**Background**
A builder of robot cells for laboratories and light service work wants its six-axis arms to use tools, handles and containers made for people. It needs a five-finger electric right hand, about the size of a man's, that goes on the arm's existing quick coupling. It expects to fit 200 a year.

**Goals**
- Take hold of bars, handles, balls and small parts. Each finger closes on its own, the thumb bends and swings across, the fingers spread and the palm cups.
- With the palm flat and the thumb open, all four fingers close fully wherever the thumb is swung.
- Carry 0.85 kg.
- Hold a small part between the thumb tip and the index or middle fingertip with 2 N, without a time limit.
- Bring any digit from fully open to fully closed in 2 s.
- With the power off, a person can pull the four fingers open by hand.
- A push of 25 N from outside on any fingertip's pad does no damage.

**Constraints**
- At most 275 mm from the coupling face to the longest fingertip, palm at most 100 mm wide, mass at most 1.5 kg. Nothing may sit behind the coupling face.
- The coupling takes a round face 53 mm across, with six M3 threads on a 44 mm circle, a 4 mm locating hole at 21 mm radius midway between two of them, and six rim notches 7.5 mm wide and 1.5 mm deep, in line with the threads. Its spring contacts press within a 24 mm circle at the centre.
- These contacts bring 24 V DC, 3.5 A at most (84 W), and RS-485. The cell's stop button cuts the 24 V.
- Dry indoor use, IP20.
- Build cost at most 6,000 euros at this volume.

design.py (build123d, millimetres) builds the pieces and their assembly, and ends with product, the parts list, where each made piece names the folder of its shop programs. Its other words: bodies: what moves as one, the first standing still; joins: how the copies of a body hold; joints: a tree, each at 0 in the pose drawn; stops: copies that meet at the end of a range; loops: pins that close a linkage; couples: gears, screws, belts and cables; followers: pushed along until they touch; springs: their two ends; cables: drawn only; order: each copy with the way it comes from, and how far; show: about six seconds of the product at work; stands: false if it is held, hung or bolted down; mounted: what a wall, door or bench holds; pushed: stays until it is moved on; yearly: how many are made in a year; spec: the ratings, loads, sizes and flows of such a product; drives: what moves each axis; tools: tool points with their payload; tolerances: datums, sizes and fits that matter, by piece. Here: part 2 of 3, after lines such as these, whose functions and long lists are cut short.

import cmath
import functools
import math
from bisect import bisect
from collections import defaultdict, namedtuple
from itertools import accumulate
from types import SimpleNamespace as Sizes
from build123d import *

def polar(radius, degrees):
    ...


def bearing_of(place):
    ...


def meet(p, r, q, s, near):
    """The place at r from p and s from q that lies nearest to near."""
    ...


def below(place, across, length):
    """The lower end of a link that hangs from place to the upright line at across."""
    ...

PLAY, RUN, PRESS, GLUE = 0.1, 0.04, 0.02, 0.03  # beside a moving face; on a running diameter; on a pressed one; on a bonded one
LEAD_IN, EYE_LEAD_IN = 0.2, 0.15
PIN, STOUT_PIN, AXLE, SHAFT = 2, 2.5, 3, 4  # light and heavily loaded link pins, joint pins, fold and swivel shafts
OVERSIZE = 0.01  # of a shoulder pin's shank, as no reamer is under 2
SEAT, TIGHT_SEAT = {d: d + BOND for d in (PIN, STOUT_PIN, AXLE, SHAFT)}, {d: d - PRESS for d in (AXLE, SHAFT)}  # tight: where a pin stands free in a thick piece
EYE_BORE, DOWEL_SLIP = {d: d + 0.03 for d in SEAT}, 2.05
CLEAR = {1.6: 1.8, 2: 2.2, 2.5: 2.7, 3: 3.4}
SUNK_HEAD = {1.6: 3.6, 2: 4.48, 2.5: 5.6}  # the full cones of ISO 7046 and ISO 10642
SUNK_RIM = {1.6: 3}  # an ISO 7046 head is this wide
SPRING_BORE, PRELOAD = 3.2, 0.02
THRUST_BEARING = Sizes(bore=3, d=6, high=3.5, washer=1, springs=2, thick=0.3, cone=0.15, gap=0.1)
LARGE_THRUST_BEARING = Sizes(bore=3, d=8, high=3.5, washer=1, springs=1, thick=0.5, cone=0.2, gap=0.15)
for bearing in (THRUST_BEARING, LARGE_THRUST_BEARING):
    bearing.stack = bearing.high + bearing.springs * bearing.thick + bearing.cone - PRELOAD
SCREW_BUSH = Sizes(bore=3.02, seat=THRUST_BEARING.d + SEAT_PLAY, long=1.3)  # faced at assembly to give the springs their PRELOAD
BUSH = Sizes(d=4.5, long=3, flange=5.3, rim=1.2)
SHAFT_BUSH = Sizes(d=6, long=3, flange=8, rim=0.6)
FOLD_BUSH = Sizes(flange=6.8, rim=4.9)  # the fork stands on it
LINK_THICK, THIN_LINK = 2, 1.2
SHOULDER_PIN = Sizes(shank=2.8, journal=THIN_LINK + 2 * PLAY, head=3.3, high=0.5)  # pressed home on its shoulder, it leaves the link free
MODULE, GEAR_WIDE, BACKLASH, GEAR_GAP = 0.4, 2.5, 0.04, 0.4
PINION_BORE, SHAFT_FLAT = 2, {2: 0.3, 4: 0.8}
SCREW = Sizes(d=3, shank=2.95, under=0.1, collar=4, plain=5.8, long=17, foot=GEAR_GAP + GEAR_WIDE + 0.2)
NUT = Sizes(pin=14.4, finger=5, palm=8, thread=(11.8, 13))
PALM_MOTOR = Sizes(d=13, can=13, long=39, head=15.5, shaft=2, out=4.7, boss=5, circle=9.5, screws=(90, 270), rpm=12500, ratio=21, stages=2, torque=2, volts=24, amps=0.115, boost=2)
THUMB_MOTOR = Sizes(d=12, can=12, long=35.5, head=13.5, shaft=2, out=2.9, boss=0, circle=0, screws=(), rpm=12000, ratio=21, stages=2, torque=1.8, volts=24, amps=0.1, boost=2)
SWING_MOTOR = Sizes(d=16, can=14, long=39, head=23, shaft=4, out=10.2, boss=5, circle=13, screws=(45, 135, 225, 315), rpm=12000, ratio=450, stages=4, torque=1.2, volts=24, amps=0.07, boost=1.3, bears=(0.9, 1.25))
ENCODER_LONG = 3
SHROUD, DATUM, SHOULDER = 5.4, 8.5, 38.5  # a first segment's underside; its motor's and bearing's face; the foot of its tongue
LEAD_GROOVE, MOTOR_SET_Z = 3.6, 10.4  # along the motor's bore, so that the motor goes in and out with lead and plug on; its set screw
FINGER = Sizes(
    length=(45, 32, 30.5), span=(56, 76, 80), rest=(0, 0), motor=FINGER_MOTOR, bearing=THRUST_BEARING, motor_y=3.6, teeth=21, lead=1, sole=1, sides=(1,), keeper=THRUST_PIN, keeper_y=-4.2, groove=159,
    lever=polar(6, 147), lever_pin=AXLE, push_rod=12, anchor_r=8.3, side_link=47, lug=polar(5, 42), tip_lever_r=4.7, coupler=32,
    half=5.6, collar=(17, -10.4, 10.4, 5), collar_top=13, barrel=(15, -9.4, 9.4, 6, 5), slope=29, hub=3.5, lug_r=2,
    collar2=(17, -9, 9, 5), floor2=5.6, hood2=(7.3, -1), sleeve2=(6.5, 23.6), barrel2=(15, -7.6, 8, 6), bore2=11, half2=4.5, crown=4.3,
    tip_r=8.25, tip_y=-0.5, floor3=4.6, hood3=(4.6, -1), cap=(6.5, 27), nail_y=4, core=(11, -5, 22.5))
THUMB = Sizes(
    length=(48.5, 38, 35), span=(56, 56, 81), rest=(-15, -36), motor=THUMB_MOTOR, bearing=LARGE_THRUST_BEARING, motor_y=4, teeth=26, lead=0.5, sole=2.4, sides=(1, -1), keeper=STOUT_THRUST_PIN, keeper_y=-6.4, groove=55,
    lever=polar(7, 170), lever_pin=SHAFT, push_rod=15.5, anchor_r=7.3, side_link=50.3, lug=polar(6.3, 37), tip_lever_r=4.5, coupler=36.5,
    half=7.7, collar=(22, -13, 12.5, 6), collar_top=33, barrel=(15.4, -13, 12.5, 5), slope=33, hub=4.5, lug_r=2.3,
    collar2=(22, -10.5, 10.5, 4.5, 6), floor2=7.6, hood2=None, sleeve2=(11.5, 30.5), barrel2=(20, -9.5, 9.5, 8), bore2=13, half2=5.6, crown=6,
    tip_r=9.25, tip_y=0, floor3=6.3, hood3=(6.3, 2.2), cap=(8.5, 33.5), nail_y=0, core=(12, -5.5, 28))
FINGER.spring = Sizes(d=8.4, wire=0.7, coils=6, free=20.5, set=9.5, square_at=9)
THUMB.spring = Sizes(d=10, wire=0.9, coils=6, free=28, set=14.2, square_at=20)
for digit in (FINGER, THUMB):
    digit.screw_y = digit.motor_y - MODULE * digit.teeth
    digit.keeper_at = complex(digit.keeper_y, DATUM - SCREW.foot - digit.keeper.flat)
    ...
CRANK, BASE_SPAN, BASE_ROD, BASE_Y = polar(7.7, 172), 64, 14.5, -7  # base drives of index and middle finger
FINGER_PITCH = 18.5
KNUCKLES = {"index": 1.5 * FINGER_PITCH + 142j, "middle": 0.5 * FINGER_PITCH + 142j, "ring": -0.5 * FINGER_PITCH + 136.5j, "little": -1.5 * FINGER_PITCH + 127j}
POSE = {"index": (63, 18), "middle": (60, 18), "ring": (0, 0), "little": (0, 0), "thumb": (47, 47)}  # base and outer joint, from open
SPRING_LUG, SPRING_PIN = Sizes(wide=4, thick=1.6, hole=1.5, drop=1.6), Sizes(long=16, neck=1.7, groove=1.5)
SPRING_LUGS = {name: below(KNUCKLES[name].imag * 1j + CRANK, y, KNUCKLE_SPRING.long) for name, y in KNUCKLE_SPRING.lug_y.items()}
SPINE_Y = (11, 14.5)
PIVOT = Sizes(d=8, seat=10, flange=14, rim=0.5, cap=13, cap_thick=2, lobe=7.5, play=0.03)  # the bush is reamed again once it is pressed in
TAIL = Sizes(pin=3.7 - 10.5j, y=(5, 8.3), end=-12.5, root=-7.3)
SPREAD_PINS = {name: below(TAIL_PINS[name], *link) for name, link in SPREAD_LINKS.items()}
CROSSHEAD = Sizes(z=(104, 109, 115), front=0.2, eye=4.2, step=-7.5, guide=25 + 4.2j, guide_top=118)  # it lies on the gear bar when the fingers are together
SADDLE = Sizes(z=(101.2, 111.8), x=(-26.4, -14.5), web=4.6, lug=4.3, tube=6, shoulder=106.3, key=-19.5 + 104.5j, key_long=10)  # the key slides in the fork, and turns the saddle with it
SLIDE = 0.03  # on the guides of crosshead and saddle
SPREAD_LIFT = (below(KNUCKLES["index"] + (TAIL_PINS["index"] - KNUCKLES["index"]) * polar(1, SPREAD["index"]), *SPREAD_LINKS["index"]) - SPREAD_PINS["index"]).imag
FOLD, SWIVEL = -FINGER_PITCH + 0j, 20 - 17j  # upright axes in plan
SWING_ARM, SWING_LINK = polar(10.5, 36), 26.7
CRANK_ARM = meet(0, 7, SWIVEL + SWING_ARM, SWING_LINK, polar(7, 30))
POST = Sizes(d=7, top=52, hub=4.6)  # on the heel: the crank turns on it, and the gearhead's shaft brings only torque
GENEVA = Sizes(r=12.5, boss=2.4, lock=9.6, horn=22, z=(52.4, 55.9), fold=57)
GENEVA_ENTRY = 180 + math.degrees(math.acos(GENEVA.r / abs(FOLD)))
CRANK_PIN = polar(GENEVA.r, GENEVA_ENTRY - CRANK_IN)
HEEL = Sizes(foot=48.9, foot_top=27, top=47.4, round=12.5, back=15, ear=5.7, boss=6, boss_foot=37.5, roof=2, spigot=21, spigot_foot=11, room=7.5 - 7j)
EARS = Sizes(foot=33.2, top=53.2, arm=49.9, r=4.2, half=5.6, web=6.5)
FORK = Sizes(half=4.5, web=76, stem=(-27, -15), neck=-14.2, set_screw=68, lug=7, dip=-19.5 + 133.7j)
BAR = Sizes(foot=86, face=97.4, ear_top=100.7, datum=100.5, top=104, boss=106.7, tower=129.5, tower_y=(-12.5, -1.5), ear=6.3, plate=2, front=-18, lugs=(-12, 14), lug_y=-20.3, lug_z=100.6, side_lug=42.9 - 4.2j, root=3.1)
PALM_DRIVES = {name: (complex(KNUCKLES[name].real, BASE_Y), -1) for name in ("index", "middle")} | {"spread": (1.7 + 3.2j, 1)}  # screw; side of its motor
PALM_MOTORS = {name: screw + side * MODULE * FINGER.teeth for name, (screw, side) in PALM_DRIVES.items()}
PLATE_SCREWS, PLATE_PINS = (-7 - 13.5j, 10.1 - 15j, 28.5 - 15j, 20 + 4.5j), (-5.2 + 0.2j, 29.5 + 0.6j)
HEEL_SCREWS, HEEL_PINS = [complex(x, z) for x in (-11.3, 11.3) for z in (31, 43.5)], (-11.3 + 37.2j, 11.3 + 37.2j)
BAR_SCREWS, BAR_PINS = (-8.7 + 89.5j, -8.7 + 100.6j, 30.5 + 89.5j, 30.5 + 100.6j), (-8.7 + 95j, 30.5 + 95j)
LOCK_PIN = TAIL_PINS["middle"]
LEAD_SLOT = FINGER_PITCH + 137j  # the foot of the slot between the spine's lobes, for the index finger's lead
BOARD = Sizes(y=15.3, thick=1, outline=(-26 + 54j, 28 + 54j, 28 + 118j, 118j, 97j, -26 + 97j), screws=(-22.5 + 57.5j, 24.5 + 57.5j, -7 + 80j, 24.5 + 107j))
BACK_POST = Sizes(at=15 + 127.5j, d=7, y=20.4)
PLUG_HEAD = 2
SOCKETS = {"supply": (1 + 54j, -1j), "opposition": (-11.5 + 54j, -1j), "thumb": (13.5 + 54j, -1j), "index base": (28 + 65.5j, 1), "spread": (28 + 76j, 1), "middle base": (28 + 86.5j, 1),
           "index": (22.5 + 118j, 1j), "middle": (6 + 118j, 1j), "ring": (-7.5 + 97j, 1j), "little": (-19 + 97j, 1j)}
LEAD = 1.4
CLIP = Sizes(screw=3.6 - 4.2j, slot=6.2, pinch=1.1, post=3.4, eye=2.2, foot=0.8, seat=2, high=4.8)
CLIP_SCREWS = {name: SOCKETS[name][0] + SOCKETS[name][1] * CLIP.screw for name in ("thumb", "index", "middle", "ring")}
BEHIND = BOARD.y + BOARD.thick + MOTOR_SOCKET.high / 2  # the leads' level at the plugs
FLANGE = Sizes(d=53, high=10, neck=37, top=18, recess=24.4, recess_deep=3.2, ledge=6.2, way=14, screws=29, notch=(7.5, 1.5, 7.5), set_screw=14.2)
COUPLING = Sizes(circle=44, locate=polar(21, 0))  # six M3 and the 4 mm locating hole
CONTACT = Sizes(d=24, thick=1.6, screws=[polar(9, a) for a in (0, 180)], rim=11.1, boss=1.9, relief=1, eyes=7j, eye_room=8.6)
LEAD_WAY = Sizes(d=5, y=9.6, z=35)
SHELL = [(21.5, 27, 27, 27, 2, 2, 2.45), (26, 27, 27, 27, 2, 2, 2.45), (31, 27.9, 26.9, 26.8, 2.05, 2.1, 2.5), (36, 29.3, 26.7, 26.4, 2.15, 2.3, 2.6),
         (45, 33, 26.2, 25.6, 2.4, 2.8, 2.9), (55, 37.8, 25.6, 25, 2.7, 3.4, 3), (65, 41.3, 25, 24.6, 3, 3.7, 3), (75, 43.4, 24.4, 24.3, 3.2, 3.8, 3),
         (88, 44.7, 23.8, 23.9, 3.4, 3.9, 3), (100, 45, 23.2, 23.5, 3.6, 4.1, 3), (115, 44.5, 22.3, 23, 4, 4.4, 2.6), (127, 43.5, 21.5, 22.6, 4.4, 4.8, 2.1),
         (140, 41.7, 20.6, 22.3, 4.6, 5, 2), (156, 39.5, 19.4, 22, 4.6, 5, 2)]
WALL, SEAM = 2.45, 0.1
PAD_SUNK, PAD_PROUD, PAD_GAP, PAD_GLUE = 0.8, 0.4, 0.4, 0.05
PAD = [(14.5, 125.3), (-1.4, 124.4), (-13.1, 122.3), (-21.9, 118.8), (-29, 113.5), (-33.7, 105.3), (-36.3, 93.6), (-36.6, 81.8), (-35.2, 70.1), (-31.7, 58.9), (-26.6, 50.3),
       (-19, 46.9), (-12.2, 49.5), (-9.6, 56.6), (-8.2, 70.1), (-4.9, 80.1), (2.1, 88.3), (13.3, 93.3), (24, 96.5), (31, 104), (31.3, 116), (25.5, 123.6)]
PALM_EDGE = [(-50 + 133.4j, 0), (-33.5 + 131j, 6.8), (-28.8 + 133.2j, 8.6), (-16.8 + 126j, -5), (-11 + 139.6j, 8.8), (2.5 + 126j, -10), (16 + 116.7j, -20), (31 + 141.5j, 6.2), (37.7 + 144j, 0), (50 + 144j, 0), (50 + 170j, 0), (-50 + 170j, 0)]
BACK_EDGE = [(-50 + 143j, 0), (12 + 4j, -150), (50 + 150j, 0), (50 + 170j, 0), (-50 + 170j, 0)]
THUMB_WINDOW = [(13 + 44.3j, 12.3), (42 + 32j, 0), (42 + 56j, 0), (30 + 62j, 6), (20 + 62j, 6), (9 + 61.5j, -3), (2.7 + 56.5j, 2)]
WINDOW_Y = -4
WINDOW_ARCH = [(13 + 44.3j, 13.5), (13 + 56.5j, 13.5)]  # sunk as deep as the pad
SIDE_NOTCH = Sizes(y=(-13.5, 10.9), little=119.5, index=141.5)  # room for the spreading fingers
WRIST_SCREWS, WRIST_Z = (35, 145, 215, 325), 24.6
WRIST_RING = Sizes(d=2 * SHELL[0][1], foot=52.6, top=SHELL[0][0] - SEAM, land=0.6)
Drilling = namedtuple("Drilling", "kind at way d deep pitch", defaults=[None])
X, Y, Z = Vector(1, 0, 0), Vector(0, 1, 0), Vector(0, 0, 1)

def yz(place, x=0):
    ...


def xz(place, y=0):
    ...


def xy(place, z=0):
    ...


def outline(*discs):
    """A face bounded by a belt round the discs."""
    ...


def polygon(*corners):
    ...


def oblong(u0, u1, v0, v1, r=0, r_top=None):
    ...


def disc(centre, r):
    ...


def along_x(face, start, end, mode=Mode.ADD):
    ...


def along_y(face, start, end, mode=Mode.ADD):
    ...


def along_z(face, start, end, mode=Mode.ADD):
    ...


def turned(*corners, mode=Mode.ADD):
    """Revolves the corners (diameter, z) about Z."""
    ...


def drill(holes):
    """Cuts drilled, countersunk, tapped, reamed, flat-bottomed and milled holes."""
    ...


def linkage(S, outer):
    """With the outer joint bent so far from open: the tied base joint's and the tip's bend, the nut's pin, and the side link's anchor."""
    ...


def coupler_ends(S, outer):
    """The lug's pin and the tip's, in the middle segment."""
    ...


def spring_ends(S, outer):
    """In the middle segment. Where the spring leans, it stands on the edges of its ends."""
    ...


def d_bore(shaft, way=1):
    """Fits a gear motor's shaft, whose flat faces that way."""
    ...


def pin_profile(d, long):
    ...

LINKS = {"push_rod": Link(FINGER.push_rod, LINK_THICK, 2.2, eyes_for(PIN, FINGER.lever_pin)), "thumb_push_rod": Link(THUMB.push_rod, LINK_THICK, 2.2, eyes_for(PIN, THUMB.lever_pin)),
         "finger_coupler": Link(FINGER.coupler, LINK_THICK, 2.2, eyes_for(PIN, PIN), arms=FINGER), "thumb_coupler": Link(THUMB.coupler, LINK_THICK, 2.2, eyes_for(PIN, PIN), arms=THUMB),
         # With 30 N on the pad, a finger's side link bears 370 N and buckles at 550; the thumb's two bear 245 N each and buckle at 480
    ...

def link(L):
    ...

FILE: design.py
def make_spread_link():
    return link(LINKS["spread_link"])


def make_swing_link():
    return link(LINKS["swing_link"])


def make_short_spread_link():
    return link(LINKS["short_spread_link"])


def bush_profile(bore, d, long, flange, rim):
    d += PRESS * (1 if d < 6 else 2)
    return [(bore, -long), (d - 2 * LEAD_IN, -long), (d, LEAD_IN - long), (d, 0), (flange, 0), (flange, rim), (bore + 2 * LEAD_IN, rim), (bore, rim - LEAD_IN)]


def sleeve_profile(bore, d, long):
    return [(bore, 0), (d - 2 * LEAD_IN, 0), (d + 2 * PRESS, LEAD_IN), (d + 2 * PRESS, long), (bore, long)]


SADDLE_LONG = SADDLE.z[1] - SADDLE.z[0]
CAP_SINK = (SUNK_HEAD[2.5] - CLEAR[2.5]) / 2
JOURNAL_END = -SHOULDER_PIN.journal
PIN_END = JOURNAL_END - SHOULDER_PIN.shank
PROFILES = {"joint_bush": bush_profile(AXLE + RUN, BUSH.d, BUSH.long, BUSH.flange, BUSH.rim),
            "shaft_bush": bush_profile(SHAFT + RUN, SHAFT_BUSH.d, SHAFT_BUSH.long, SHAFT_BUSH.flange, SHAFT_BUSH.rim),
            "fold_bush": bush_profile(SHAFT + RUN, SHAFT_BUSH.d, SHAFT_BUSH.long, FOLD_BUSH.flange, FOLD_BUSH.rim),
            "pivot_bush": bush_profile(PIVOT.d, PIVOT.seat, SPINE_Y[1] - SPINE_Y[0] + PIVOT.rim, PIVOT.flange, PIVOT.rim),
            "screw_bush": sleeve_profile(SCREW_BUSH.bore, SCREW_BUSH.seat, SCREW_BUSH.long), "saddle_tube": sleeve_profile(SHAFT + RUN, SADDLE.tube, SADDLE_LONG),
            "pivot_cap": [(CLEAR[2.5], 0), (PIVOT.cap, 0), (PIVOT.cap, PIVOT.cap_thick - 0.6), (PIVOT.cap - 1.2, PIVOT.cap_thick), (SUNK_HEAD[2.5], PIVOT.cap_thick), (CLEAR[2.5], PIVOT.cap_thick - CAP_SINK)],
            "shoulder_pin": [(0, PIN_END), (PIN - 0.3, PIN_END), (PIN + OVERSIZE, PIN_END + 0.2), (PIN + OVERSIZE, JOURNAL_END), (STOUT_PIN, JOURNAL_END), (STOUT_PIN, 0), (SHOULDER_PIN.head, 0),
                             (SHOULDER_PIN.head, SHOULDER_PIN.high), (0, SHOULDER_PIN.high)],
            "spring_pin": [*pin_profile(STOUT_PIN, SPRING_PIN.long)[:3], *((d, side * SPRING_PIN.groove / 2) for side, sizes in ((-1, (STOUT_PIN, SPRING_PIN.neck)), (1, (SPRING_PIN.neck, STOUT_PIN))) for d in sizes),
                           *pin_profile(STOUT_PIN, SPRING_PIN.long)[3:]],
            "wrist_ring": [(HEEL.foot + 2 * GLUE, FLANGE.top), (WRIST_RING.foot, FLANGE.top), (WRIST_RING.d, WRIST_RING.top - WRIST_RING.land), (WRIST_RING.d, WRIST_RING.top), (HEEL.foot + 2 * GLUE, WRIST_RING.top)]}


def turning(name):
    with BuildPart() as piece:
        turned(*PROFILES[name])
    return piece.part


def make_joint_bush():
    return turning("joint_bush")


def make_pivot_bush():
    return turning("pivot_bush")


def make_saddle_tube():
    return turning("saddle_tube")


def make_pivot_cap():
    return turning("pivot_cap")


def make_shoulder_pin():
    return turning("shoulder_pin")


def make_spring_pin():
    return turning("spring_pin")


def make_shaft_bush():
    return turning("shaft_bush")


def make_fold_bush():
    return turning("fold_bush")


def make_screw_bush():
    return turning("screw_bush")


def make_wrist_ring():
    return turning("wrist_ring")


NUT_FOOT = BAR.boss + 0.3
CROSSHEAD_HOLES = [Drilling("ream", xy(FOLD, CROSSHEAD.z[1]), -Z, SADDLE.tube + 0.1, CROSSHEAD.z[1] - CROSSHEAD.z[0]),
                   Drilling("tap", xy(PALM_DRIVES["spread"][0], CROSSHEAD.z[2]), -Z, SCREW.d, CROSSHEAD.z[2] - NUT_FOOT + 2, FINGER.lead),
                   Drilling("ream", xy(CROSSHEAD.guide, CROSSHEAD.guide_top), -Z, SHAFT + SLIDE, CROSSHEAD.guide_top - CROSSHEAD.z[0]),
                   Drilling("ream", xz(SPREAD_PINS["index"], TAIL.y[1]), -Y, PIN, TAIL.y[1] - CROSSHEAD.front)]


def make_spread_crosshead(drilled=True):
    eye, screw, (foot, _, top) = SPREAD_PINS["index"], PALM_DRIVES["spread"][0].real, CROSSHEAD.z
    start, end = CROSSHEAD.guide.real - SHAFT, CROSSHEAD.guide.real + SHAFT
    with BuildPart() as crosshead:
        along_z(outline((FOLD, CROSSHEAD.eye), (FOLD + 6.5 - 4.6j, -2.5), (complex(-3, CROSSHEAD.front), 0), (complex(end, CROSSHEAD.front), 0), (complex(end, TAIL.y[1]), 0),
                        (complex(0, TAIL.y[1] - 2), 2), (FOLD + 6 + 5.6j, -2.5)), foot, top)
        along_y(outline((complex(start, top), 0), (complex(end, foot), 0), (eye, 2.3), (complex(end, CROSSHEAD.guide_top), 0), (complex(start, CROSSHEAD.guide_top), 0)),
                CROSSHEAD.front, TAIL.y[1])  # the guide's boss, and the arm for the index finger's link
        along_z(oblong(-30, CROSSHEAD.step, -10, 10), *CROSSHEAD.z[1:], Mode.SUBTRACT)
        along_z(oblong(screw - 4.7, screw + 4.7, -10, 10), foot, NUT_FOOT, Mode.SUBTRACT)  # over the screw's bearing
        if drilled:
            drill(CROSSHEAD_HOLES)
    return crosshead.part


SADDLE_HOLES = [Drilling("ream", xy(FOLD, SADDLE.z[1]), -Z, SADDLE.tube, SADDLE_LONG), *(Drilling("ream", xz(SPREAD_PINS[name], TAIL.y[1]), -Y, PIN, SHOULDER_PIN.shank + 0.9) for name in ("ring", "little")),
                Drilling("ream", xz(SADDLE.key, TAIL.y[1]), -Y, TIGHT_SEAT[AXLE], TAIL.y[1] - SADDLE.web)]


def make_spread_saddle(drilled=True):
    pin, r = SPREAD_PINS["ring"], SADDLE.z[1] - SPREAD_PINS["ring"].imag - 0.2
    with BuildPart() as saddle:
        along_z(outline((FOLD, SADDLE.lug), (complex(SADDLE.x[1], TAIL.y[1]), 0), (complex(SADDLE.x[0], TAIL.y[1]), 0), (complex(SADDLE.x[0], SADDLE.web + 0.5), 0), (FOLD - 6.5 + 2.5j, -2)), *SADDLE.z)
        along_y(outline((complex(-30, SADDLE.shoulder), 0), (complex(pin.real - r - 1.7, SADDLE.shoulder + 1.6), 1.6), (pin, -r), (pin + 5 + 6j, 0), (pin - 10 + 6j, 0)), SADDLE.web, 10, Mode.SUBTRACT)  # room for the little finger's yoke
        along_x(oblong(-10, SADDLE.web, CROSSHEAD.z[0] - RUN / 2, CROSSHEAD.z[1] + RUN / 2), -30, 0, Mode.SUBTRACT)
        if drilled:
            drill(SADDLE_HOLES)
    return saddle.part


CRANK_FLAT = polar(1, 114)
CRANK_FOOT, PLATE_TOP, CRANK_SET_Z = HEEL.top + PLAY, GENEVA.z[0] - 0.2, sum(GENEVA.z) / 2
WHEEL_R = math.sqrt(abs(FOLD) ** 2 - GENEVA.r**2 + (AXLE / 2) ** 2)  # to the corners of the slot's mouth
CRANK_HOLES = [Drilling("seat", Vector(0, 0, CRANK_FOOT), Z, POST.d, PLATE_TOP - CRANK_FOOT), Drilling("ream", xy(CRANK_PIN, PLATE_TOP), -Z, TIGHT_SEAT[AXLE], PLATE_TOP - EARS.arm),
               Drilling("ream", xy(CRANK_ARM, EARS.arm), Z, PIN, GENEVA.z[1] - EARS.arm), Drilling("tap", xy(CRANK_FLAT * GENEVA.lock, CRANK_SET_Z), xy(-CRANK_FLAT), 2, GENEVA.lock - 0.5)]


def make_swing_crank(drilled=True):
    with BuildPart() as crank:
        along_z(disc(0, GENEVA.lock), PLATE_TOP, GENEVA.z[1])  # locking disc
        along_z(disc(CRANK_PIN * abs(FOLD) / GENEVA.r, WHEEL_R + 0.3), PLATE_TOP, GENEVA.z[1], Mode.SUBTRACT)
        along_z(outline((0, GENEVA.lock), (CRANK_PIN, GENEVA.boss)), EARS.arm, PLATE_TOP)
        along_z(disc(0, POST.hub), CRANK_FOOT, EARS.arm)
        along_z(d_bore(SWING_MOTOR.shaft, CRANK_FLAT), CRANK_FOOT, GENEVA.z[1], Mode.SUBTRACT)
        if drilled:
            drill(CRANK_HOLES)
    return crank.part


# ================================================================ palm frame
FORK_TOP = BAR.face - SHAFT_BUSH.rim - PLAY
WHEEL_Z = (GENEVA.z[0], GENEVA.z[1] + 0.3)  # the pin passes under the stem
FORK_SLOT = polar(1, GENEVA_ENTRY + 90)
PIVOT_HOLES = {name: Drilling("ream", xz(place, SPINE_Y[1]), -Y, PIVOT.seat, SPINE_Y[1] - SPINE_Y[0]) for name, place in KNUCKLES.items()}


def hook_hole(name):
    top = SPRING_LUGS[name]
    return Drilling("drill", Vector(KNUCKLES[name].real, top.real - SPRING_LUG.thick / 2, top.imag - SPRING_LUG.drop), Y, SPRING_LUG.hole, SPRING_LUG.thick + 0.3)


FORK_HOLES = [Drilling("ream", xy(FOLD, GENEVA.z[0]), Z, SHAFT + PRESS, FORK_TOP - GENEVA.z[0]), PIVOT_HOLES["ring"], PIVOT_HOLES["little"],  # the shaft slips in, and a set screw holds it
              Drilling("tap", Vector(FOLD.real, -FORK.half, FORK.set_screw), Y, 2.5, FORK.half - SHAFT / 2 + 1), hook_hole("little")]


def make_folding_fork(drilled=True):
    left, right = FORK.stem
    x, lug, r = FOLD.real, complex(KNUCKLES["little"].real, SPRING_LUGS["little"].imag), SPRING_LUG.wide / 2
    mouth, horn = math.sqrt(abs(FOLD) ** 2 - GENEVA.r**2), polar(GENEVA.lock - 0.5, 180 - GENEVA.horn)
    with BuildPart() as fork:
        along_z(outline((FOLD, FORK.half + 2), (FOLD + FORK_SLOT * (mouth - 3.5j), 0), (FOLD + FORK_SLOT * (mouth + 3.5j), 0), (horn, 0)), *WHEEL_Z)  # Geneva wheel
        along_z(disc(0, GENEVA.lock + RUN), *WHEEL_Z, Mode.SUBTRACT)
        along_z(disc(FOLD, WHEEL_R), *WHEEL_Z, Mode.INTERSECT)
        along_z(outline(*((FOLD + FORK_SLOT * r, (AXLE + 2 * PLAY) / 2) for r in (abs(FOLD) - GENEVA.r - 0.2, WHEEL_R + 1))), *WHEEL_Z, Mode.SUBTRACT)
        along_y(outline((complex(left, FORK.web), 0), (complex(right, FORK.web), 0), (FORK.neck + 20 + 106j, -20), (KNUCKLES["ring"] + 3.3 - 11j, -3), (KNUCKLES["ring"], PIVOT.lobe),
                        (FORK.dip, -2.6), (KNUCKLES["little"], PIVOT.lobe), (left - 20 + 100j, -20)), *SPINE_Y)
        along_y(outline(*((SADDLE.key + lift * 1j, (AXLE + SLIDE) / 2) for lift in (-0.5, SPREAD_LIFT + 0.5))), *SPINE_Y, Mode.SUBTRACT)  # for the saddle's key
        along_z(oblong(x - FORK.half, right, -FORK.half, SPINE_Y[0] + 1), FORK.web, FORK_TOP)
        along_z(oblong(x - FORK.half, right, -FORK.half, FORK.half), WHEEL_Z[1], FORK.web)
        along_y(outline((lug - r * 1j, r), (complex(x - FORK.half, FORK_TOP - FORK.lug), 0), (complex(x - FORK.half, FORK_TOP), 0), (complex(lug.real + r + 1, FORK_TOP), 0)),
                -FORK.half, SPRING_LUG.thick - FORK.half)  # lug for the little finger's spring
        if drilled:
            drill(FORK_HOLES)
    return fork.part


FLANGE_SCREWS = [polar(FLANGE.screws / 2, 45 + 90 * k) for k in range(4)]
SWING_SCREWS = [polar(SWING_MOTOR.circle / 2, a) for a in SWING_MOTOR.screws]
HEEL_HOLES = [Drilling("ream", Vector(0, 0, POST.top), -Z, SWING_MOTOR.boss, POST.top - HEEL.top + HEEL.roof), *(Drilling("sink", xy(c, HEEL.top), -Z, 1.6, HEEL.roof + 1) for c in SWING_SCREWS),
              Drilling("ream", xy(SWIVEL, HEEL.top), -Z, SHAFT_BUSH.d, HEEL.top - HEEL.boss_foot), Drilling("ream", xy(FOLD, HEEL.top), -Z, SHAFT_BUSH.d, 4),
              Drilling("flat", Vector(0, LEAD_WAY.y, HEEL.spigot_foot), Z, LEAD_WAY.d, LEAD_WAY.z - HEEL.spigot_foot),
              Drilling("flat", Vector(0, 0, HEEL.spigot_foot), Z, SWING_MOTOR.d + 0.5, HEEL.top - HEEL.roof - HEEL.spigot_foot),
              *(Drilling("tap", xy(c, FLANGE.top), Z, 3, 6.8) for c in FLANGE_SCREWS),
              *(Drilling("tap", xz(c, SPINE_Y[0]), -Y, 2.5, 5.2) for c in HEEL_SCREWS), *(Drilling("ream", xz(c, SPINE_Y[0]), -Y, SEAT[PIN], 4.6) for c in HEEL_PINS),
              *(Drilling("tap", xy(polar(HEEL.foot / 2, a), WRIST_Z), xy(polar(-1, a)), 2, 4.2) for a in WRIST_SCREWS)]


def make_heel(drilled=True):
    back = SPINE_Y[0] * 1j
    with BuildPart() as heel:
        turned((0, HEEL.spigot_foot), (HEEL.spigot - RUN - 0.6, HEEL.spigot_foot), (HEEL.spigot - RUN, HEEL.spigot_foot + 0.3), (HEEL.spigot - RUN, FLANGE.top), (HEEL.foot, FLANGE.top), (HEEL.foot, HEEL.foot_top), (0, HEEL.foot_top))
        along_z(outline((FOLD, HEEL.ear), (-1j, HEEL.round - 1), (8.5 - 17.5j, -4), (SWIVEL, HEEL.boss), (HEEL.back + 5 - 4.5j, -5), (HEEL.back + back, 0), (-HEEL.back + back, 0)), HEEL.foot_top, HEEL.top)
        turned((0, HEEL.top), (POST.d - RUN, HEEL.top), (POST.d - RUN, POST.top - LEAD_IN), (POST.d - RUN - 2 * LEAD_IN, POST.top), (0, POST.top))
        along_y(oblong(HEEL.room.real, 40, HEEL.foot_top, HEEL.boss_foot, 2.8), -30, HEEL.room.imag, Mode.SUBTRACT)  # room for the swivel's lower ear
        along_y(oblong(-LEAD_WAY.d / 2 - 0.5, LEAD_WAY.d / 2 + 0.5, HEEL.foot_top + 0.7, LEAD_WAY.z + 2, 1.6, 3), LEAD_WAY.y, SPINE_Y[0], Mode.SUBTRACT)  # the leads' way out
        along_z(oblong(-6, 6, -12, -HEEL.spigot / 2 + 0.6), HEEL.spigot_foot, FLANGE.top, Mode.SUBTRACT)  # flat for the neck's screw
        if drilled:
            drill(HEEL_HOLES)
    return heel.part


SPINE_THICK = SPINE_Y[1] - SPINE_Y[0]
SPINE_HOLES = [PIVOT_HOLES["index"], PIVOT_HOLES["middle"], *(Drilling("sink", xz(c, SPINE_Y[1]), -Y, 2.5, SPINE_THICK + 1) for c in (*HEEL_SCREWS, *BAR_SCREWS)),
               *(Drilling("ream", xz(c, SPINE_Y[1]), -Y, DOWEL_SLIP, SPINE_THICK) for c in (*HEEL_PINS, *BAR_PINS)), Drilling("ream", xz(LOCK_PIN, SPINE_Y[1]), -Y, SEAT[PIN], SPINE_THICK),
               *(Drilling("tap", xz(c, BOARD.y), -Y, 1.6, BOARD.y - SPINE_Y[0] + 0.8) for c in BOARD.screws), Drilling("tap", xz(BACK_POST.at, BACK_POST.y), -Y, 2, 4.5),
               *(Drilling("tap", xz(c, SPINE_Y[1]), -Y, 1.6, SPINE_THICK + 0.8) for c in CLIP_SCREWS.values())]


def make_spine(drilled=True):
    foot, way = HEEL.foot_top + 0.3, LEAD_WAY.d / 2 + 1
    with BuildPart() as spine:
        along_y(outline((complex(-HEEL.back, foot), 0), (complex(-way, foot), 0), (LEAD_WAY.z * 1j + 1j, -way), (complex(way, foot), 0), (complex(HEEL.back, foot), 0), (24.5 + 57.5j, 4), (30 + 84j, 4.5),
                        (KNUCKLES["index"], PIVOT.lobe), (LEAD_SLOT, PIVOT.lobe - FINGER_PITCH / 2 + PLAY), (KNUCKLES["middle"], PIVOT.lobe), (-2.5 + 109j, -4), (-10.3 + 102.5j, 2), (-17.3 + 69j, -5), (-22.5 + 57.5j, 4)), *SPINE_Y)
        for place in BOARD.screws:
            along_y(disc(place, 2.3), SPINE_Y[1], BOARD.y)
        along_y(disc(BACK_POST.at, BACK_POST.d / 2), SPINE_Y[1], BACK_POST.y)
        if drilled:
            drill(SPINE_HOLES)
    return spine.part


GEAR_ROOM = round(MODULE * (FINGER.teeth + 2) + 0.4, 1)
BASE_STROKE = [below(KNUCKLES["index"].imag * 1j + CRANK * polar(1, a), BASE_Y, BASE_ROD).imag for a in (BASE_SPAN, 0)]
BAR_HOLES = [*(hole for screw, _ in PALM_DRIVES.values() for hole in (Drilling("seat", xy(screw, BAR.datum), Z, SCREW_BUSH.seat, THRUST_BEARING.stack + SCREW_BUSH.long), Drilling("drill", xy(screw, BAR.datum), Z, CLEAR[3], 7))),
             *(Drilling("seat", xy(PALM_DRIVES[name][0], BAR.tower), -Z, NUT.palm, BAR.tower - BAR.boss) for name in ("index", "middle")),
             Drilling("ream", xy(FOLD, BAR.face), Z, SHAFT_BUSH.d, BAR.ear_top - BAR.face), Drilling("ream", xy(CROSSHEAD.guide, BAR.top), -Z, TIGHT_SEAT[SHAFT], BAR.top - BAR.face),
             *(Drilling("tap", xy(c, BAR.face), Z, 2, 3.6) for c in PLATE_SCREWS), *(Drilling("ream", xy(c, BAR.face), Z, SEAT[PIN], 4.1) for c in PLATE_PINS),
             *(Drilling("tap", xz(c, SPINE_Y[0]), -Y, 2.5, 5.2) for c in BAR_SCREWS), *(Drilling("ream", xz(c, SPINE_Y[0]), -Y, SEAT[PIN], 4.6) for c in BAR_PINS),
             Drilling("tap", xy(BAR.side_lug, BAR.lug_z), -X, 2, 4), hook_hole("ring")]


def make_gear_bar(drilled=True):
    back, (front, rear) = SPINE_Y[0] * 1j, BAR.tower_y
    left, right = KNUCKLES["middle"].real - 6, KNUCKLES["index"].real + 6
    # The palm shell rests on the lugs in front, and is screwed to the one at the side
    r, y = BAR.root, BAR.side_lug.imag
    lugs = [corner for x in BAR.lugs for corner in ((complex(x - 7, BAR.front - r), -r), (complex(x - 3, BAR.lug_y), 0), (complex(x + 3, BAR.lug_y), 0), (complex(x + 7, BAR.front - r), -r))]
    side_lug = [(complex(right + r, y - 3 - r), -r), (BAR.side_lug - 3j, 0), (BAR.side_lug + 3j, 0), (complex(right + r, y + 3 + r), -r)]
    spread, boss = PALM_DRIVES["spread"][0], SCREW_BUSH.seat / 2 + 1.2
    blend = complex(spread.real + math.sqrt((boss + r) ** 2 - (spread.imag - rear - r) ** 2), rear + r)
    with BuildPart() as bar:
        along_z(outline((FOLD, BAR.ear), (-18 - 11j, -3), *lugs[1:], (complex(right - 5, BAR.front + 5), 5), *side_lug, (right + back, 0), (-12 + back, 0), (-15 + 9.3j, -3)), BAR.face, BAR.top)
        along_z(oblong(-30, CROSSHEAD.step, -8, 7, 3.1), BAR.ear_top, BAR.top, Mode.SUBTRACT)  # room for the saddle
        along_z(oblong(left, right, front, rear, 3), BAR.top, BAR.tower)  # guides of the two nuts
        along_z(outline((spread, boss), (complex(left + 3, front + 3), 3), (blend - (r + 3) * 1j, 3), (blend, -r)), BAR.top, BAR.boss)  # round the spread screw's bush
        along_z(Pos(KNUCKLES["ring"].real, SPRING_LUGS["ring"].real) * Face.make_rect(SPRING_LUG.wide, SPRING_LUG.thick), BAR.top, SPRING_LUGS["ring"].imag)  # lug for the ring finger's spring
        for x in (BAR_SCREWS[0].real, BAR_SCREWS[2].real):  # feet
            along_z(oblong(x - 3.2, x + 3.2, 3.5, SPINE_Y[0]), BAR.foot, BAR.face)
        along_x(oblong(BASE_Y - (STOUT_PIN + PLAY) / 2, BASE_Y + (STOUT_PIN + PLAY) / 2, BASE_STROKE[0] - STOUT_PIN / 2 - 0.5, BAR.tower), left - 1, right + 1, Mode.SUBTRACT)  # keeps the nuts from turning
        for name in ("index", "middle"):
            along_z(oblong(KNUCKLES[name].real - 2, KNUCKLES[name].real + 2, front - 1, BASE_Y), BASE_STROKE[0] - 4, BAR.tower, Mode.SUBTRACT)  # way in for the rod
        for name, (screw, _) in PALM_DRIVES.items():
            along_z(outline((screw, GEAR_ROOM / 2), (PALM_MOTORS[name], GEAR_ROOM / 2)), BAR.face, BAR.datum, Mode.SUBTRACT)
        if drilled:
            drill(BAR_HOLES)
    return bar.part


MOTOR_SCREWS = {name: [centre + polar(PALM_MOTOR.circle / 2, a) for a in PALM_MOTOR.screws] for name, centre in PALM_MOTORS.items()}
PLATE_OUTLINE = [(PLATE_SCREWS[0], 3), (PLATE_SCREWS[1], 3), (PLATE_SCREWS[2], 3), (PLATE_PINS[1], 2.5), (25.5 + 5.6j, -2), (19.5 + 7.6j, 3), (0.5 + 7.6j, 3), (-5 + 5.3j, -2), (PLATE_PINS[0] - 1, 2.5)]
PLATE_HOLES = [*(Drilling("ream", xy(c, BAR.face), -Z, PALM_MOTOR.boss, BAR.plate) for c in PALM_MOTORS.values()), *(Drilling("ream", xy(c, BAR.face), -Z, DOWEL_SLIP, BAR.plate) for c in PLATE_PINS),
               *(Drilling("sink", xy(c, BAR.face), -Z, 1.6, BAR.plate + 1) for pair in MOTOR_SCREWS.values() for c in pair),
               *(Drilling("sink", xy(c, BAR.face - BAR.plate), Z, 2, BAR.plate + 1) for c in PLATE_SCREWS)]


# The soles of the three palm screws run on this plate, in grease: it is polished strip, hardened and tempered to 45 HRC
def make_motor_plate(drilled=True):
    with BuildPart() as plate:
        along_z(outline(*PLATE_OUTLINE), BAR.face - BAR.plate, BAR.face)
        if drilled:
            drill(PLATE_HOLES)
    return plate.part


# ================================================================ wrist and shell
FLANGE_PROFILE = [(FLANGE.recess, 0), (FLANGE.d - 1, 0), (FLANGE.d, 0.5), (FLANGE.d, FLANGE.high - 0.6), (FLANGE.d - 1.2, FLANGE.high), (FLANGE.neck, FLANGE.high), (FLANGE.neck, FLANGE.top),
                  (HEEL.spigot + 0.6, FLANGE.top), (HEEL.spigot, FLANGE.top - 0.3), (HEEL.spigot, FLANGE.ledge), (FLANGE.way, FLANGE.ledge), (FLANGE.way, FLANGE.recess_deep), (FLANGE.recess, FLANGE.recess_deep)]
FLANGE_HOLES = [*(hole for c in FLANGE_SCREWS for hole in (Drilling("flat", xy(c), Z, 6, 8), Drilling("drill", xy(c, 8), Z, CLEAR[3], FLANGE.top - 7.5))),
                *(Drilling("tap", xy(polar(COUPLING.circle / 2, a)), Z, 3, 6) for a in range(30, 360, 60)), Drilling("ream", xy(COUPLING.locate), Z, 4, 7),
                *(Drilling("tap", xy(c, FLANGE.recess_deep), Z, 1.6, FLANGE.ledge - FLANGE.recess_deep + 0.8) for c in CONTACT.screws),
                Drilling("flat", Vector(0, LEAD_WAY.y, FLANGE.recess_deep), Z, LEAD_WAY.d, FLANGE.top + 0.5 - FLANGE.recess_deep),
                Drilling("tap", Vector(0, -FLANGE.neck / 2, FLANGE.set_screw), Y, 4, (FLANGE.neck - HEEL.spigot) / 2 + 1.8)]


def contact_relief():
    corners = []
    for screw in CONTACT.screws:
        before, after = (meet(0, CONTACT.rim - 1.6, screw, CONTACT.boss + 1.6, screw * side * 1j) for side in (-1, 1))
        corners += [(before, 1.6), (screw, -CONTACT.boss), (after, 1.6), (0, CONTACT.rim)]
    return outline(*corners)

def make_wrist_flange(drilled=True):
    wide, deep, high = FLANGE.notch
    with BuildPart() as flange:
        turned(*FLANGE_PROFILE)
        for a in range(0, 360, 60):  # notches for the coupling's clamp ring
            along_z(oblong(-wide / 2, wide / 2, -FLANGE.d, deep - FLANGE.d / 2, 0, 2.1).rotate(Axis.Z, a), 0, high, Mode.SUBTRACT)
        along_z(contact_relief(), FLANGE.recess_deep, FLANGE.recess_deep + CONTACT.relief, Mode.SUBTRACT)
        along_z(disc(CONTACT.eyes, CONTACT.eye_room / 2), FLANGE.recess_deep, FLANGE.ledge, Mode.SUBTRACT)
        if drilled:
            drill(FLANGE_HOLES)
    return flange.part


def shell_rows(count=56):
    """SHELL at even steps, on curves that pass through its rows and never overshoot them."""
    rates = [[(v - u) / (b[0] - a[0]) for u, v in zip(a, b)] for a, b in zip(SHELL, SHELL[1:])]
    slopes = [rates[0], *([2 * p * q / (p + q) if p * q > 0 else 0 for p, q in zip(a, b)] for a, b in zip(rates, rates[1:])), rates[-1]]
    for i in range(count):
        z = SHELL[0][0] + (SHELL[-1][0] - SHELL[0][0]) * i / (count - 1)
        k = min(bisect([row[0] for row in SHELL], z), len(SHELL) - 1) - 1
        h = SHELL[k + 1][0] - SHELL[k][0]
        t = (z - SHELL[k][0]) / h
        yield [(1 + 2 * t) * (1 - t) ** 2 * a + t * (1 - t) ** 2 * h * p + t * t * (3 - 2 * t) * b + t * t * (t - 1) * h * q for a, b, p, q in zip(SHELL[k], SHELL[k + 1], slopes[k], slopes[k + 1])]


def half_section(z, half, depth, power, base):
    """Half of a full ellipse, closed by straight lines at y = base."""
    turns = [k * math.pi / 400 for k in range(401)]
    fine = [Vector(half * math.copysign(abs(math.cos(t)) ** (2 / power), math.cos(t)), depth * math.sin(t) ** (2 / power) * (0 < k < 400), z) for k, t in enumerate(turns)]
    run = [0, *accumulate((b - a).length for a, b in zip(fine, fine[1:]))]
    spots = [(bisect(run, s := run[-1] * k / 16) - 1, s) for k in range(1, 16)]
    points = [fine[0], *(fine[i] + (fine[i + 1] - fine[i]) * ((s - run[i]) / (run[i + 1] - run[i])) for i, s in spots), fine[-1]]
    way = Y * math.copysign(run[-1] / 16, depth)
    corners = [points[-1], Vector(-half + 1, base, z), Vector(half - 1, base, z), points[0]]
    return Wire([Edge.make_spline(points, [way, -way], parameters=list(range(17)), scale=False), *(Edge.make_line(a, b) for a, b in zip(corners, corners[1:]))])


@functools.cache
def shell_body(side, inset=0.0):
    """The palm's (side -1) or the back's (+1) outer form, less inset; with None, the room inside."""
    sections = []
    for z, half, front, back, full_front, full_back, wall in shell_rows():
        across, deep = (WALL, wall if side < 0 else WALL) if inset is None else (inset, inset)
        sections.append(half_section(z, half - across, side * ((front if side < 0 else back) - deep), full_front if side < 0 else full_back, -side * (2 + across)))
    return Solid.make_loft(sections)


def pad_outline(inset=0):
    ring = [complex(*p) for p in PAD]
    inward = [(after - before) / abs(after - before) * 1j for before, after in zip(ring[-1:] + ring, ring[1:] + ring[:1])]
    return Face(Wire([Edge.make_spline([xy(p + inset * way) for p, way in zip(ring, inward)], periodic=True)]))


def shell_half(side, edge):
    add(shell_body(side))
    add(shell_body(side, None), mode=Mode.SUBTRACT)
    along_z(oblong(-60, 60, *sorted((side * SEAM, -side * 20))), 0, 170, Mode.SUBTRACT)
    along_y(outline(*edge), -40, 40, Mode.SUBTRACT)
    along_y(oblong(-60, -30, SIDE_NOTCH.little, 170), *SIDE_NOTCH.y, Mode.SUBTRACT)
    along_y(oblong(30, 60, SIDE_NOTCH.index, 170), *SIDE_NOTCH.y, Mode.SUBTRACT)


def wrist_holes(side):
    return [Drilling("sink", xy(polar(SHELL[0][1] - 0.1, a), WRIST_Z), xy(polar(-1, a)), 2, WALL + 1) for a in WRIST_SCREWS if side * polar(1, a).imag > 0]


SIDE_SCREW_X, BACK_SCREW_Y = 44.9, 22.3
PALM_HOLES = [*wrist_holes(-1), Drilling("sink", Vector(SIDE_SCREW_X, BAR.side_lug.imag, BAR.lug_z), -X, 2, WALL + 1)]
SIDE_SEAT_Y = BAR.side_lug.imag - 3.4
BACK_HOLES = [*wrist_holes(1), Drilling("sink", xz(BACK_POST.at, BACK_SCREW_Y), -Y, 2, 3)]


def pad_layer(inset, sunk):
    """What lies within the pad's outline less inset, from its outer face down to sunk below the shell's."""
    return (shell_body(-1, -PAD_PROUD) & Solid.extrude(Plane.XZ.offset(5) * pad_outline(inset), Y * -30)).solids()[0] - shell_body(-1, sunk)


def make_palm_shell(drilled=True):
    with BuildPart() as shell:
        shell_half(-1, PALM_EDGE)
        add(pad_layer(0, PAD_SUNK), mode=Mode.SUBTRACT)
        add(Solid.extrude(Plane.XZ.offset(5) * outline(*WINDOW_ARCH), Y * -30) - shell_body(-1, PAD_SUNK), mode=Mode.SUBTRACT)
        along_y(outline(*THUMB_WINDOW), -40, WINDOW_Y, Mode.SUBTRACT)
        for x in BAR.lugs:
            along_y(oblong(x - 4.5, x + 4.5, BAR.lug_z - 5, BAR.lug_z + 5, 2.1), BAR.lug_y, -10, Mode.SUBTRACT)
        along_y(oblong(BAR.side_lug.real - 6, BAR.side_lug.real, BAR.lug_z - 5.5, BAR.lug_z + 5.5, 2.1), SIDE_SEAT_Y, 0, Mode.SUBTRACT)
        if drilled:
            drill(PALM_HOLES)
    return shell.part


def make_back_shell(drilled=True):
    with BuildPart() as shell:
        shell_half(1, BACK_EDGE)
        for name in ("index", "middle"):  # windows for the round pivots
            along_y(disc(KNUCKLES[name], PIVOT.lobe + 0.3), 12, 40, Mode.SUBTRACT)
        along_y(outline((KNUCKLES["little"], PIVOT.lobe + 0.3), (KNUCKLES["ring"] - 0.5, PIVOT.lobe + 0.8), (KNUCKLES["ring"] - 14, PIVOT.lobe + 0.6)), 12, 40, Mode.SUBTRACT)
        along_y(disc(BACK_POST.at, BACK_POST.d / 2 + 1), 10, BACK_POST.y, Mode.SUBTRACT)
        if drilled:
            drill(BACK_HOLES)
    return shell.part


def make_palm_pad():
    with BuildPart() as pad:
        add(pad_layer(PAD_GAP, PAD_SUNK - PAD_GLUE))
    return pad.part


def lead_clip(*shifts):
    """The origin is under its screw. Each slot pinches a lead that runs along y; shifts place them along x."""
    slots = [(CLIP.slot - CLIP.screw).conjugate() * -1j + shift for shift in shifts]
    half = CLIP.post / 2
    with BuildPart() as clip:
        along_z(disc(0, CLIP.eye), 0, CLIP.foot)
        along_z(outline((0, CLIP.eye), (slots[0], half)), CLIP.foot, CLIP.seat)
        along_z(oblong(slots[-1].real - half, slots[0].real + half, slots[0].imag - half, slots[0].imag + half), CLIP.foot, CLIP.seat)
        for slot in slots:
            along_z(oblong(slot.real - half, slot.real + half, slot.imag - half, slot.imag + half), CLIP.seat, CLIP.high)
            along_y(oblong(slot.real - CLIP.pinch / 2, slot.real + CLIP.pinch / 2, BEHIND - SPINE_Y[1] - LEAD / 2 - 0.2, CLIP.high + 1, 0.5), -10, 10, Mode.SUBTRACT)
        Hole(1)
    return clip.part


def make_lead_clip():
    return lead_clip(0)


def make_double_lead_clip():
    return lead_clip(0, (SOCKETS["little"][0] - SOCKETS["ring"][0]).real)


def make_controller_board():
    with BuildPart() as board:
        along_z(polygon(*(-c.conjugate() for c in reversed(BOARD.outline))), 0, BOARD.thick)
        with Locations(*((-c.real, c.imag) for c in BOARD.screws)):
            Hole(CLEAR[1.6] / 2)
    return board.part


def make_contact_board():
    with BuildPart() as board:
        along_z(disc(0, CONTACT.d / 2), 0, CONTACT.thick)
        with Locations(*((c.real, c.imag) for c in CONTACT.screws)):
            Hole(CLEAR[1.6] / 2)
    return board.part


# ================================================================ bought parts
def make_dowel(d, long):
    with BuildPart() as pin:
        turned(*pin_profile(d, long))
    return pin.part


def socket(across, top, deep):
    along_z(polygon(*(polar(across / math.sqrt(3), a) for a in range(0, 360, 60))), top - deep, top, Mode.SUBTRACT)


def make_screw(head, d, long):
    """Head: "sunk", "cap", "pan" or "none". The origin is on the face that bears, or on top if it is sunk or has no head."""
    sunk = SUNK_HEAD.get(d, 0)
    rim = SUNK_RIM.get(d, sunk)
    shape = {"sunk": [(d, (d - sunk) / 2), (rim, (rim - sunk) / 2), (rim, 0), (0, 0)], "cap": [(d, 0), (5.5, 0), (5.5, 2.7), (5, 3), (0, 3)],
             "pan": [(d, 0), (3.2, 0), (3.2, 0.6), (2, 1.3), (0, 1.3)], "none": [(d, 0), (0, 0)]}[head]
    with BuildPart() as screw:
        turned((0, -long), (0.78 * d, -long), (d, 0.11 * d - long), *shape)
        socket({1.6: 0.9, 2: 1.3, 2.5: 1.5, 3: 2.5}[d] if head != "none" else {2: 0.9, 2.5: 1.3, 4: 2}[d], shape[-1][1], 0.5 * d)
    return screw.part


def make_shaft_washer(B):
    with BuildPart() as washer:
        turned((B.bore, 0), (B.d - 0.2, 0), (B.d - 0.2, B.washer), (B.bore, B.washer))
    return washer.part


def make_housing_washer(B):
    """With the balls and their cage."""
    bore, face = B.bore + 0.2, B.high - B.washer
    with BuildPart() as washer:
        turned((bore, B.washer), (B.d - 0.4, B.washer), (B.d - 0.4, face), (B.d, face), (B.d, B.high), (bore, B.high))
    return washer.part


def make_disc_spring(B):
    """As fitted, on its outer edge."""
    rise = B.cone - PRELOAD
    with BuildPart() as spring:
        turned((B.d, 0), (B.d, B.thick), (SPRING_BORE, B.thick + rise), (SPRING_BORE, rise))
    return spring.part


def motor_threads(M):
    return [Drilling("tap", xy(polar(M.circle / 2, a)), -Z, 1.6, 3) for a in M.screws]


def make_motor(M):
    """Gearhead, motor and encoder, down from the mounting face."""
    d, can, head, tail = M.d - RUN, M.can - RUN, M.head, M.long - ENCODER_LONG
    boss = [(M.boss - RUN, 0), (M.boss - RUN, 1.5), (M.shaft + RUN, 1.5)] if M.boss else [(M.shaft + RUN, 0)]
    with BuildPart() as case:
        turned((0, -M.long), (can - 0.8, -M.long), (can - 0.8, -tail), (can, -tail), (can, -head - 0.6), (can - 0.6, -head - 0.6), (can - 0.6, -head), (d, -head), (d, 0), *boss, (M.shaft + RUN, -5), (0, -5))
        drill(motor_threads(M))
    return case.part


def make_motor_shaft(M):
    flat, turn = (GEAR_WIDE, 0) if M.shaft == PINION_BORE else (M.out - (POST.top - HEEL.top + HEEL.roof), bearing_of(CRANK_FLAT))
    with BuildPart() as shaft:
        turned((0, -4.95), (M.shaft, -4.95), (M.shaft, M.out - LEAD_IN), (M.shaft - 2 * LEAD_IN, M.out), (0, M.out))
        along_z(oblong(M.shaft / 2 - SHAFT_FLAT[M.shaft], 5, -5, 5).rotate(Axis.Z, turn), M.out - flat, M.out, Mode.SUBTRACT)
    return shaft.part


def plug_tongue(C, tight=0):
    """The keyed part of a plug, across its socket's mouth."""
    half, top = C.wide / 2 - 0.8 + tight, C.high - 0.4
    return polygon(-half + 0.4j, half + 0.4j, complex(half, top - 0.5), complex(half - 0.5, top), complex(0.5 - half, top), complex(-half, top - 0.5))


def make_socket(C):
    """Stands on z = 0, with its mouth toward -y."""
    with BuildPart() as housing:
        along_z(oblong(-C.wide / 2, C.wide / 2, -C.mouth, C.rear), 0, C.high)
        along_y(plug_tongue(C), -C.mouth, C.rear - 1, Mode.SUBTRACT)
    return housing.part


def make_plug(C):
    with BuildPart() as housing:
        along_z(oblong(0.5 - C.wide / 2, C.wide / 2 - 0.5, -C.mouth - PLUG_HEAD, -C.mouth), 0.1, C.high)
        along_y(plug_tongue(C, PRESS), -C.mouth, C.rear - 1.2)
    return housing.part


# ================================================================ the hand, assembled
places, bodies = defaultdict(list), defaultdict(list, palm=[])
joints, loops, couples, joins, drives, springs, cables = [], [], [], [], [], [], []


def put(piece, body, place):
    places[piece].append(place)
    bodies[body].append(f"{piece}-{len(places[piece])}")
    return bodies[body][-1]


def point(frame, local=(0, 0, 0)):
    return [round(v, 4) for v in (frame * Pos(local)).position]


def heading(frame, local):
    return [round(v, 5) for v in (frame * Pos(local)).position - frame.position]


def facing(at, way):
    return Plane(at, z_dir=way).location


def bar_between(a, b, normal):
    return Plane(a, x_dir=b - a, z_dir=normal).location


def joint(name, kind, on, moves, frame, at, axis, span=None):
    joints.append({"name": name, "type": kind, "on": on, "moves": moves, "at": point(frame, at), "axis": heading(frame, axis)} | ({"range": [round(v, 2) for v in span]} if span else {}))
    return joints[-1]


def loop(a, b, frame, at, axis, **more):
    loops.append({"between": [a, b], "at": point(frame, at), "axis": heading(frame, axis)} | more)


def step(copies, frame=None, way=None, travel=20):
    copies = [copies] if isinstance(copies, str) else list(copies)
    return {"put": copies} | ({"from": heading(frame, way), "travel": travel} if way else {})


def group(name, steps, frame, way, travel):
    return [{"group": name, "steps": steps}, step("@" + name, frame, way, travel)]


def pressed(piece, body, frame, at, way, into, travel=25, held="press"):
    """Puts a pin, bush or ring into its seat in a piece, from the side that way points to."""
    copy = put(piece, body, frame * facing(at, way))
    joins.append([copy, into, held])
    return copy, step(copy, frame, way, travel)


def bonded(*pin, **more):
    return pressed(*pin, **more, held="glue")


def spring(piece, frame, start, end):
    """start, end: a body, and the place in the frame where the spring meets it. It goes with the body at its start."""
    copy = put(piece, start[0], frame * facing(start[1], end[1] - start[1]))
    springs.append({"copy": copy, "from": [start[0], point(frame, start[1])], "to": [end[0], point(frame, end[1])]})
    return copy


def screws(piece, body, frame, holes):
    return [step(put(piece, body, frame * facing(hole.at, -hole.way)), frame, -hole.way, 20) for hole in holes]


def screw_drive(name, on, frame, housing, motor_kind, M, motor_place, screw_at, motor_at, teeth, lead):
    """Gear motor, spur pair and lead screw in its thrust bearing and bush. The frame's z = 0 is the bearing's face, and the screw rises from it."""
    wheel, screw_kind = ("Motor pinion", "Lead screw") if teeth == FINGER.teeth else ("Thumb pinion", "Thumb lead screw")
    rotor, spindle, across = f"{name} rotor", f"{name} screw", bearing_of(screw_at - motor_at)
    shaft_place = motor_place * Rot(0, 0, across)
    case, shaft = put(f"{motor_kind} gear motor", on, motor_place), put(f"{motor_kind} gear motor shaft", rotor, shaft_place)
    driver = put(wheel, rotor, shaft_place * Pos(0, 0, M.out - GEAR_WIDE))
    flat = Vector(heading(frame.inverse() * shaft_place, X))
    screw = put(screw_kind, spindle, frame * Pos(xy(screw_at)) * Rot(0, 0, 2 * across - bearing_of(complex(flat.X, flat.Y)) + 180 + 180 / teeth))
    size, B = ("Large thrust", LARGE_THRUST_BEARING) if M is THUMB_MOTOR else ("Thrust", THRUST_BEARING)
    washers = [put(f"{size} bearing {kind} washer", body, frame * Pos(xy(screw_at))) for kind, body in (("shaft", spindle), ("housing", on))]
    discs = [put(f"{size} disc spring", on, frame * Pos(xy(screw_at, B.high + k * B.thick))) for k in range(B.springs)]
    _, fit_bush = pressed("Screw bush", on, frame, xy(screw_at, B.stack + SCREW_BUSH.long), -Z, housing)
    if not M.circle:  # a palm motor's pinion lifts off its flat, to free the screws under it
        joins.append([driver, shaft, "glue"])
    joint(rotor, "hinge", on, rotor, frame, xy(motor_at), Z)
    joint(spindle, "hinge", on, spindle, frame, xy(screw_at), Z)
    couples.append({"follows": rotor, "drive": spindle, "ratio": -1, "between": [driver, screw]})
    return Sizes(case=case, shaft=shaft, screw=screw, spindle=spindle, lead=lead, motor_steps=[step((case, shaft)), step(driver, motor_place, Z, 10)],
                 screw_steps=[fit_bush, *group(spindle, [step(screw), step(washers, frame, Z, 25), *(step(copy, frame, Z, 25) for copy in discs)], frame, -Z, 35)])


def travelling_nut(name, on, body, copy, frame, at, drive, span):
    joint(name, "slide", on, body, frame, at, Z, span)
    couples.insert(0, {"follows": drive.spindle, "drive": name, "ratio": -360 / drive.lead, "between": [drive.screw, copy]})


def output_torque(M):
    """N mm at the gearhead's shaft, which loses a tenth in each stage."""
    return M.torque * M.ratio * 0.9**M.stages


def rate(name, motor, M, gearing, share):
    """Torque in a grip and speed in free motion at a joint, as the mean over its range. gearing: the gearhead's turns to one of the joint; share: what friction leaves."""
    rated = output_torque(M) * gearing * share / 1000
    drives.append({"joint": name, "by": list(motor), "rated": round(rated, 2), "peak": round(M.boost * rated, 2), "speed": round(6 * M.rpm / M.ratio / gearing), "brake": False})


def rate_screw(name, drive, M, stroke, span, guide=1):
    """The nut's stroke turns the joint through span. Spur pair 90%; nut's guide and links 80 to 85%; screw, at the friction 0.08 of its greased plating, 58%,
    so that a hand can drive it back (39% with the fine lead, which locks itself)."""
    rate(name, (drive.case, drive.shaft), M, abs(360 * stroke / drive.lead / span), 0.9 * (0.45 if drive.lead >= 1 else 0.33) * guide)


def build_digit(name, S, root, carrier, carrier_copy):
    """Three segments with their drive and links. root: the first segment's frame in the open hand. Gives its frames and its steps."""
    thumb, tied = S is THUMB, name not in PALM_DRIVES
    label = name if thumb else f"{name} finger"
    kinds = ("Thumb first segment", "Thumb middle segment", "Thumb tip", "Thumb sleeve", "Thumb cap", "Thumb nut", "Thumb push rod", "Thumb coupler", "Thumb side link") if thumb else (
        "Finger first segment", "Finger middle segment", "Fingertip", "Finger middle sleeve", "Fingertip cap", "Drive nut", "Push rod", "Finger coupler", "Side link")
    # Pins of the base, middle and tip joints, the lever, the tip's lever, and the lug
    base_pin, middle_pin, tip_axle, lever_pin, tip_lever_pin, lug_pin = (f"Pin {size}" for size in (
        ("3x22", "3x22", "3x18", "4x22", "2x18", "2x14") if thumb else ("3x17", "3x17", "3x16", "3x17", "2x16", "2x10")))
    outer = POSE[name][1]
    now, shut, opened = linkage(S, outer), linkage(S, S.span[1]), linkage(S, 0)
    base = now.base if tied else POSE[name][0]
    f1 = root * Rot(base, 0, 0)
    f2 = f1 * Pos(0, 0, S.length[0]) * Rot(S.rest[0] + outer, 0, 0)
    f3 = f2 * Pos(0, 0, S.length[1]) * Rot(S.rest[1] + now.tip, 0, 0)
    b1, b2, b3, b_nut, b_rod, b_coupler, b_side = (f"{label} {part}" for part in ("first", "middle", "tip", "nut", "push rod", "coupler", "side link"))
    first, second, tip = put(kinds[0], b1, f1), put(kinds[1], b2, f2), put(kinds[2], b3, f3)
    joint(f"{name} base", "hinge", carrier, b1, f1, (0, 0, 0), X, (-base, (shut.base if tied else BASE_SPAN) - base))
    outer_joint = joint(f"{name} outer", "hinge", b1, b2, f2, (0, 0, 0), X, (-outer, S.span[1] - outer))
    if thumb:
        outer_joint["after"] = {f"{finger} base": -POSE[finger][0] for finger in ("index", "middle")}
    elif not tied:
        outer_joint["after"] = {"thumb outer": -POSE["thumb"][1], f"{name} base": BASE_SPAN / 2 - base}
    joint(f"{name} tip", "hinge", b2, b3, f3, (0, 0, 0), X, (-now.tip, shut.tip - now.tip))
    bushes = lambda body, frame, long, half, into: [pressed("Joint bush", body, frame, Vector(side * half, 0, long), X * side, into, 8)[1] for side in (1, -1)]

    drive = screw_drive(name, b1, f1 * Pos(0, 0, DATUM), first, "Thumb" if thumb else "Finger", S.motor, f1 * Pos(0, S.motor_y, DATUM) * Rot(180, 0, 0), S.screw_y * 1j, S.motor_y * 1j, S.teeth, S.lead)
    set_screw = put("Motor set screw, thread lock", b1, f1 * facing(Vector(0, S.motor_y + (S.motor.d - RUN) / 2 + 2, MOTOR_SET_Z), Y))
    rate_screw(f"{name} outer", drive, S.motor, (opened.nut - shut.nut).imag, S.span[1])
    nut = put(kinds[5], b_nut, f1 * Pos(yz(now.nut - NUT.pin * 1j)))
    rod = put(kinds[6], b_rod, f1 * bar_between(yz(now.nut), yz(now.lever), X))
    travelling_nut(f"{name} nut", b1, b_nut, nut, f1, yz(now.nut), drive, ((shut.nut - now.nut).imag, (opened.nut - now.nut).imag))
    joint(f"{name} push rod", "hinge", b_nut, b_rod, f1, yz(now.nut), X)
    loop(b_rod, b2, f1, yz(now.lever), X)
    grommet = put("Lead grommet", b1, f1 * Pos(xy(S.grommet_at, SHROUD)) * Rot(0, 0, S.groove))
    keeper = put("Thumb thrust pin" if thumb else "Thrust pin", b1, f1 * Plane(yz(S.keeper_at), x_dir=Z, z_dir=X).location)
    joins.extend([[grommet, first, "glue"], [keeper, first, "glue"]])
    steps = [step(first), *bushes(b1, f1, S.length[0], S.half, first), *group(f"{name} motor", drive.motor_steps, f1, -Z, 50), step(set_screw, f1, Y, 10), step(grommet, f1, -Z, 20),
             *drive.screw_steps, step(keeper, f1, X, 25),
             *group(b_nut, [step(nut), step(rod, f1, Z, 10), bonded("Pin 2x4.5", b_nut, f1, yz(now.nut), X, nut, 8)[1]], f1, Z, 45)]

    anchoring = []
    for side in S.sides if tied else ():
        beside, which = side * (S.half + PLAY + THIN_LINK / 2), " 2" * (side < 0)
        steps.append(step(put(kinds[8], b_side + which, f1 * bar_between(yz(now.anchor, beside), yz(now.lever, beside), X)), f1, X * side, 10))
        joint(f"{name} side link{which}", "hinge", carrier, b_side + which, f1, yz(now.anchor, beside), X)
        loop(b_side + which, b2, f1, yz(now.lever, beside), X)
        anchoring.append(pressed("Shoulder pin", carrier, f1, yz(now.anchor, side * (S.half + SHOULDER_PIN.journal)), X * side, carrier_copy, 10)[1])
    rubber = put("Thumb pad", b1, f1 * Plane.XZ.offset(-S.collar[1]).location) if thumb else put("Finger first sleeve", b1, f1)
    joins.append([rubber, first, "glue"])
    steps.append(step(rubber, f1, -Y if thumb else Z, 45))

    lug, tip_pin = coupler_ends(S, outer)
    coupler = put(kinds[7], b_coupler, f2 * bar_between(yz(lug), yz(tip_pin), X))
    joint(f"{name} coupler", "hinge", b1, b_coupler, f2, yz(lug), X)
    loop(b_coupler, b3, f2, yz(tip_pin), X)
    foot, top = spring_ends(S, outer)
    bias = spring("Thumb spring" if thumb else "Bent finger spring" if outer else "Finger spring", f2, (b2, yz(top)), (b_coupler, yz(foot)))
    band, cap = put(kinds[3], b2, f2), put(kinds[4], b3, f3)
    joins.extend([[band, second, "glue"], [cap, tip, "glue"]])
    steps += [step(coupler, f2, Z, 10), bonded(lug_pin, b1, f2, yz(lug), X, first)[1],
              step(bias) | {"path": [heading(f2, yz(2j)), heading(f2, yz(tip_pin - lug))]},
              {"group": b2, "steps": [step(second), *bushes(b2, f2, S.length[1], S.half2, second), step(band, f2, Z, 35)]},
              step("@" + b2, f2, yz(polar(1, 93)), S.coupler + 10),
              bonded(middle_pin, b2, f2, Vector(), X, second)[1], bonded(lever_pin, b2, f2, yz(S.lever), X, second)[1],
              *group(b3, [step(tip), step(cap, f3, Z, 25)], f3, Z, 20), bonded(tip_axle, b3, f3, Vector(), X, tip)[1], bonded(tip_lever_pin, b3, f3, yz(S.tip_lever), X, tip)[1]]

    pinning = [bonded(base_pin, b1, f1, Vector(), X, first)[1], *anchoring]
    return Sizes(frames=(f1, f2, f3), base=base, first=first, tip=tip, body=b1, steps=steps, fit_bushes=bushes(carrier, f1, 0, S.half - BUSH.rim, carrier_copy), pinning=pinning)


HAND = Location()
sunk = lambda holes, d: [hole for hole in holes if hole.kind == "sink" and hole.d == d]

# Heel, with the opposition drive
flange, heel = put("Wrist flange", "palm", HAND), put("Heel", "palm", HAND)
swing_face = Pos(0, 0, HEEL.top - HEEL.roof)
swing_motor = put("Opposition gear motor", "palm", swing_face), put("Opposition gear motor shaft", "swing crank", swing_face)
crank, swivel, fork = put("Swing crank", "swing crank", HAND), put("Thumb swivel", "thumb swivel", Pos(xy(SWIVEL))), put("Folding fork", "folding fork", HAND)
link_z = EARS.arm - SHOULDER_PIN.journal / 2
swing_link = put("Swing link", "swing link", bar_between(xy(CRANK_ARM, link_z), xy(SWIVEL + SWING_ARM, link_z), Z))
_, fit_swivel_shaft = bonded("Pin 4x20", "thumb swivel", HAND, xy(SWIVEL, (EARS.top + EARS.foot) / 2), Z, swivel)
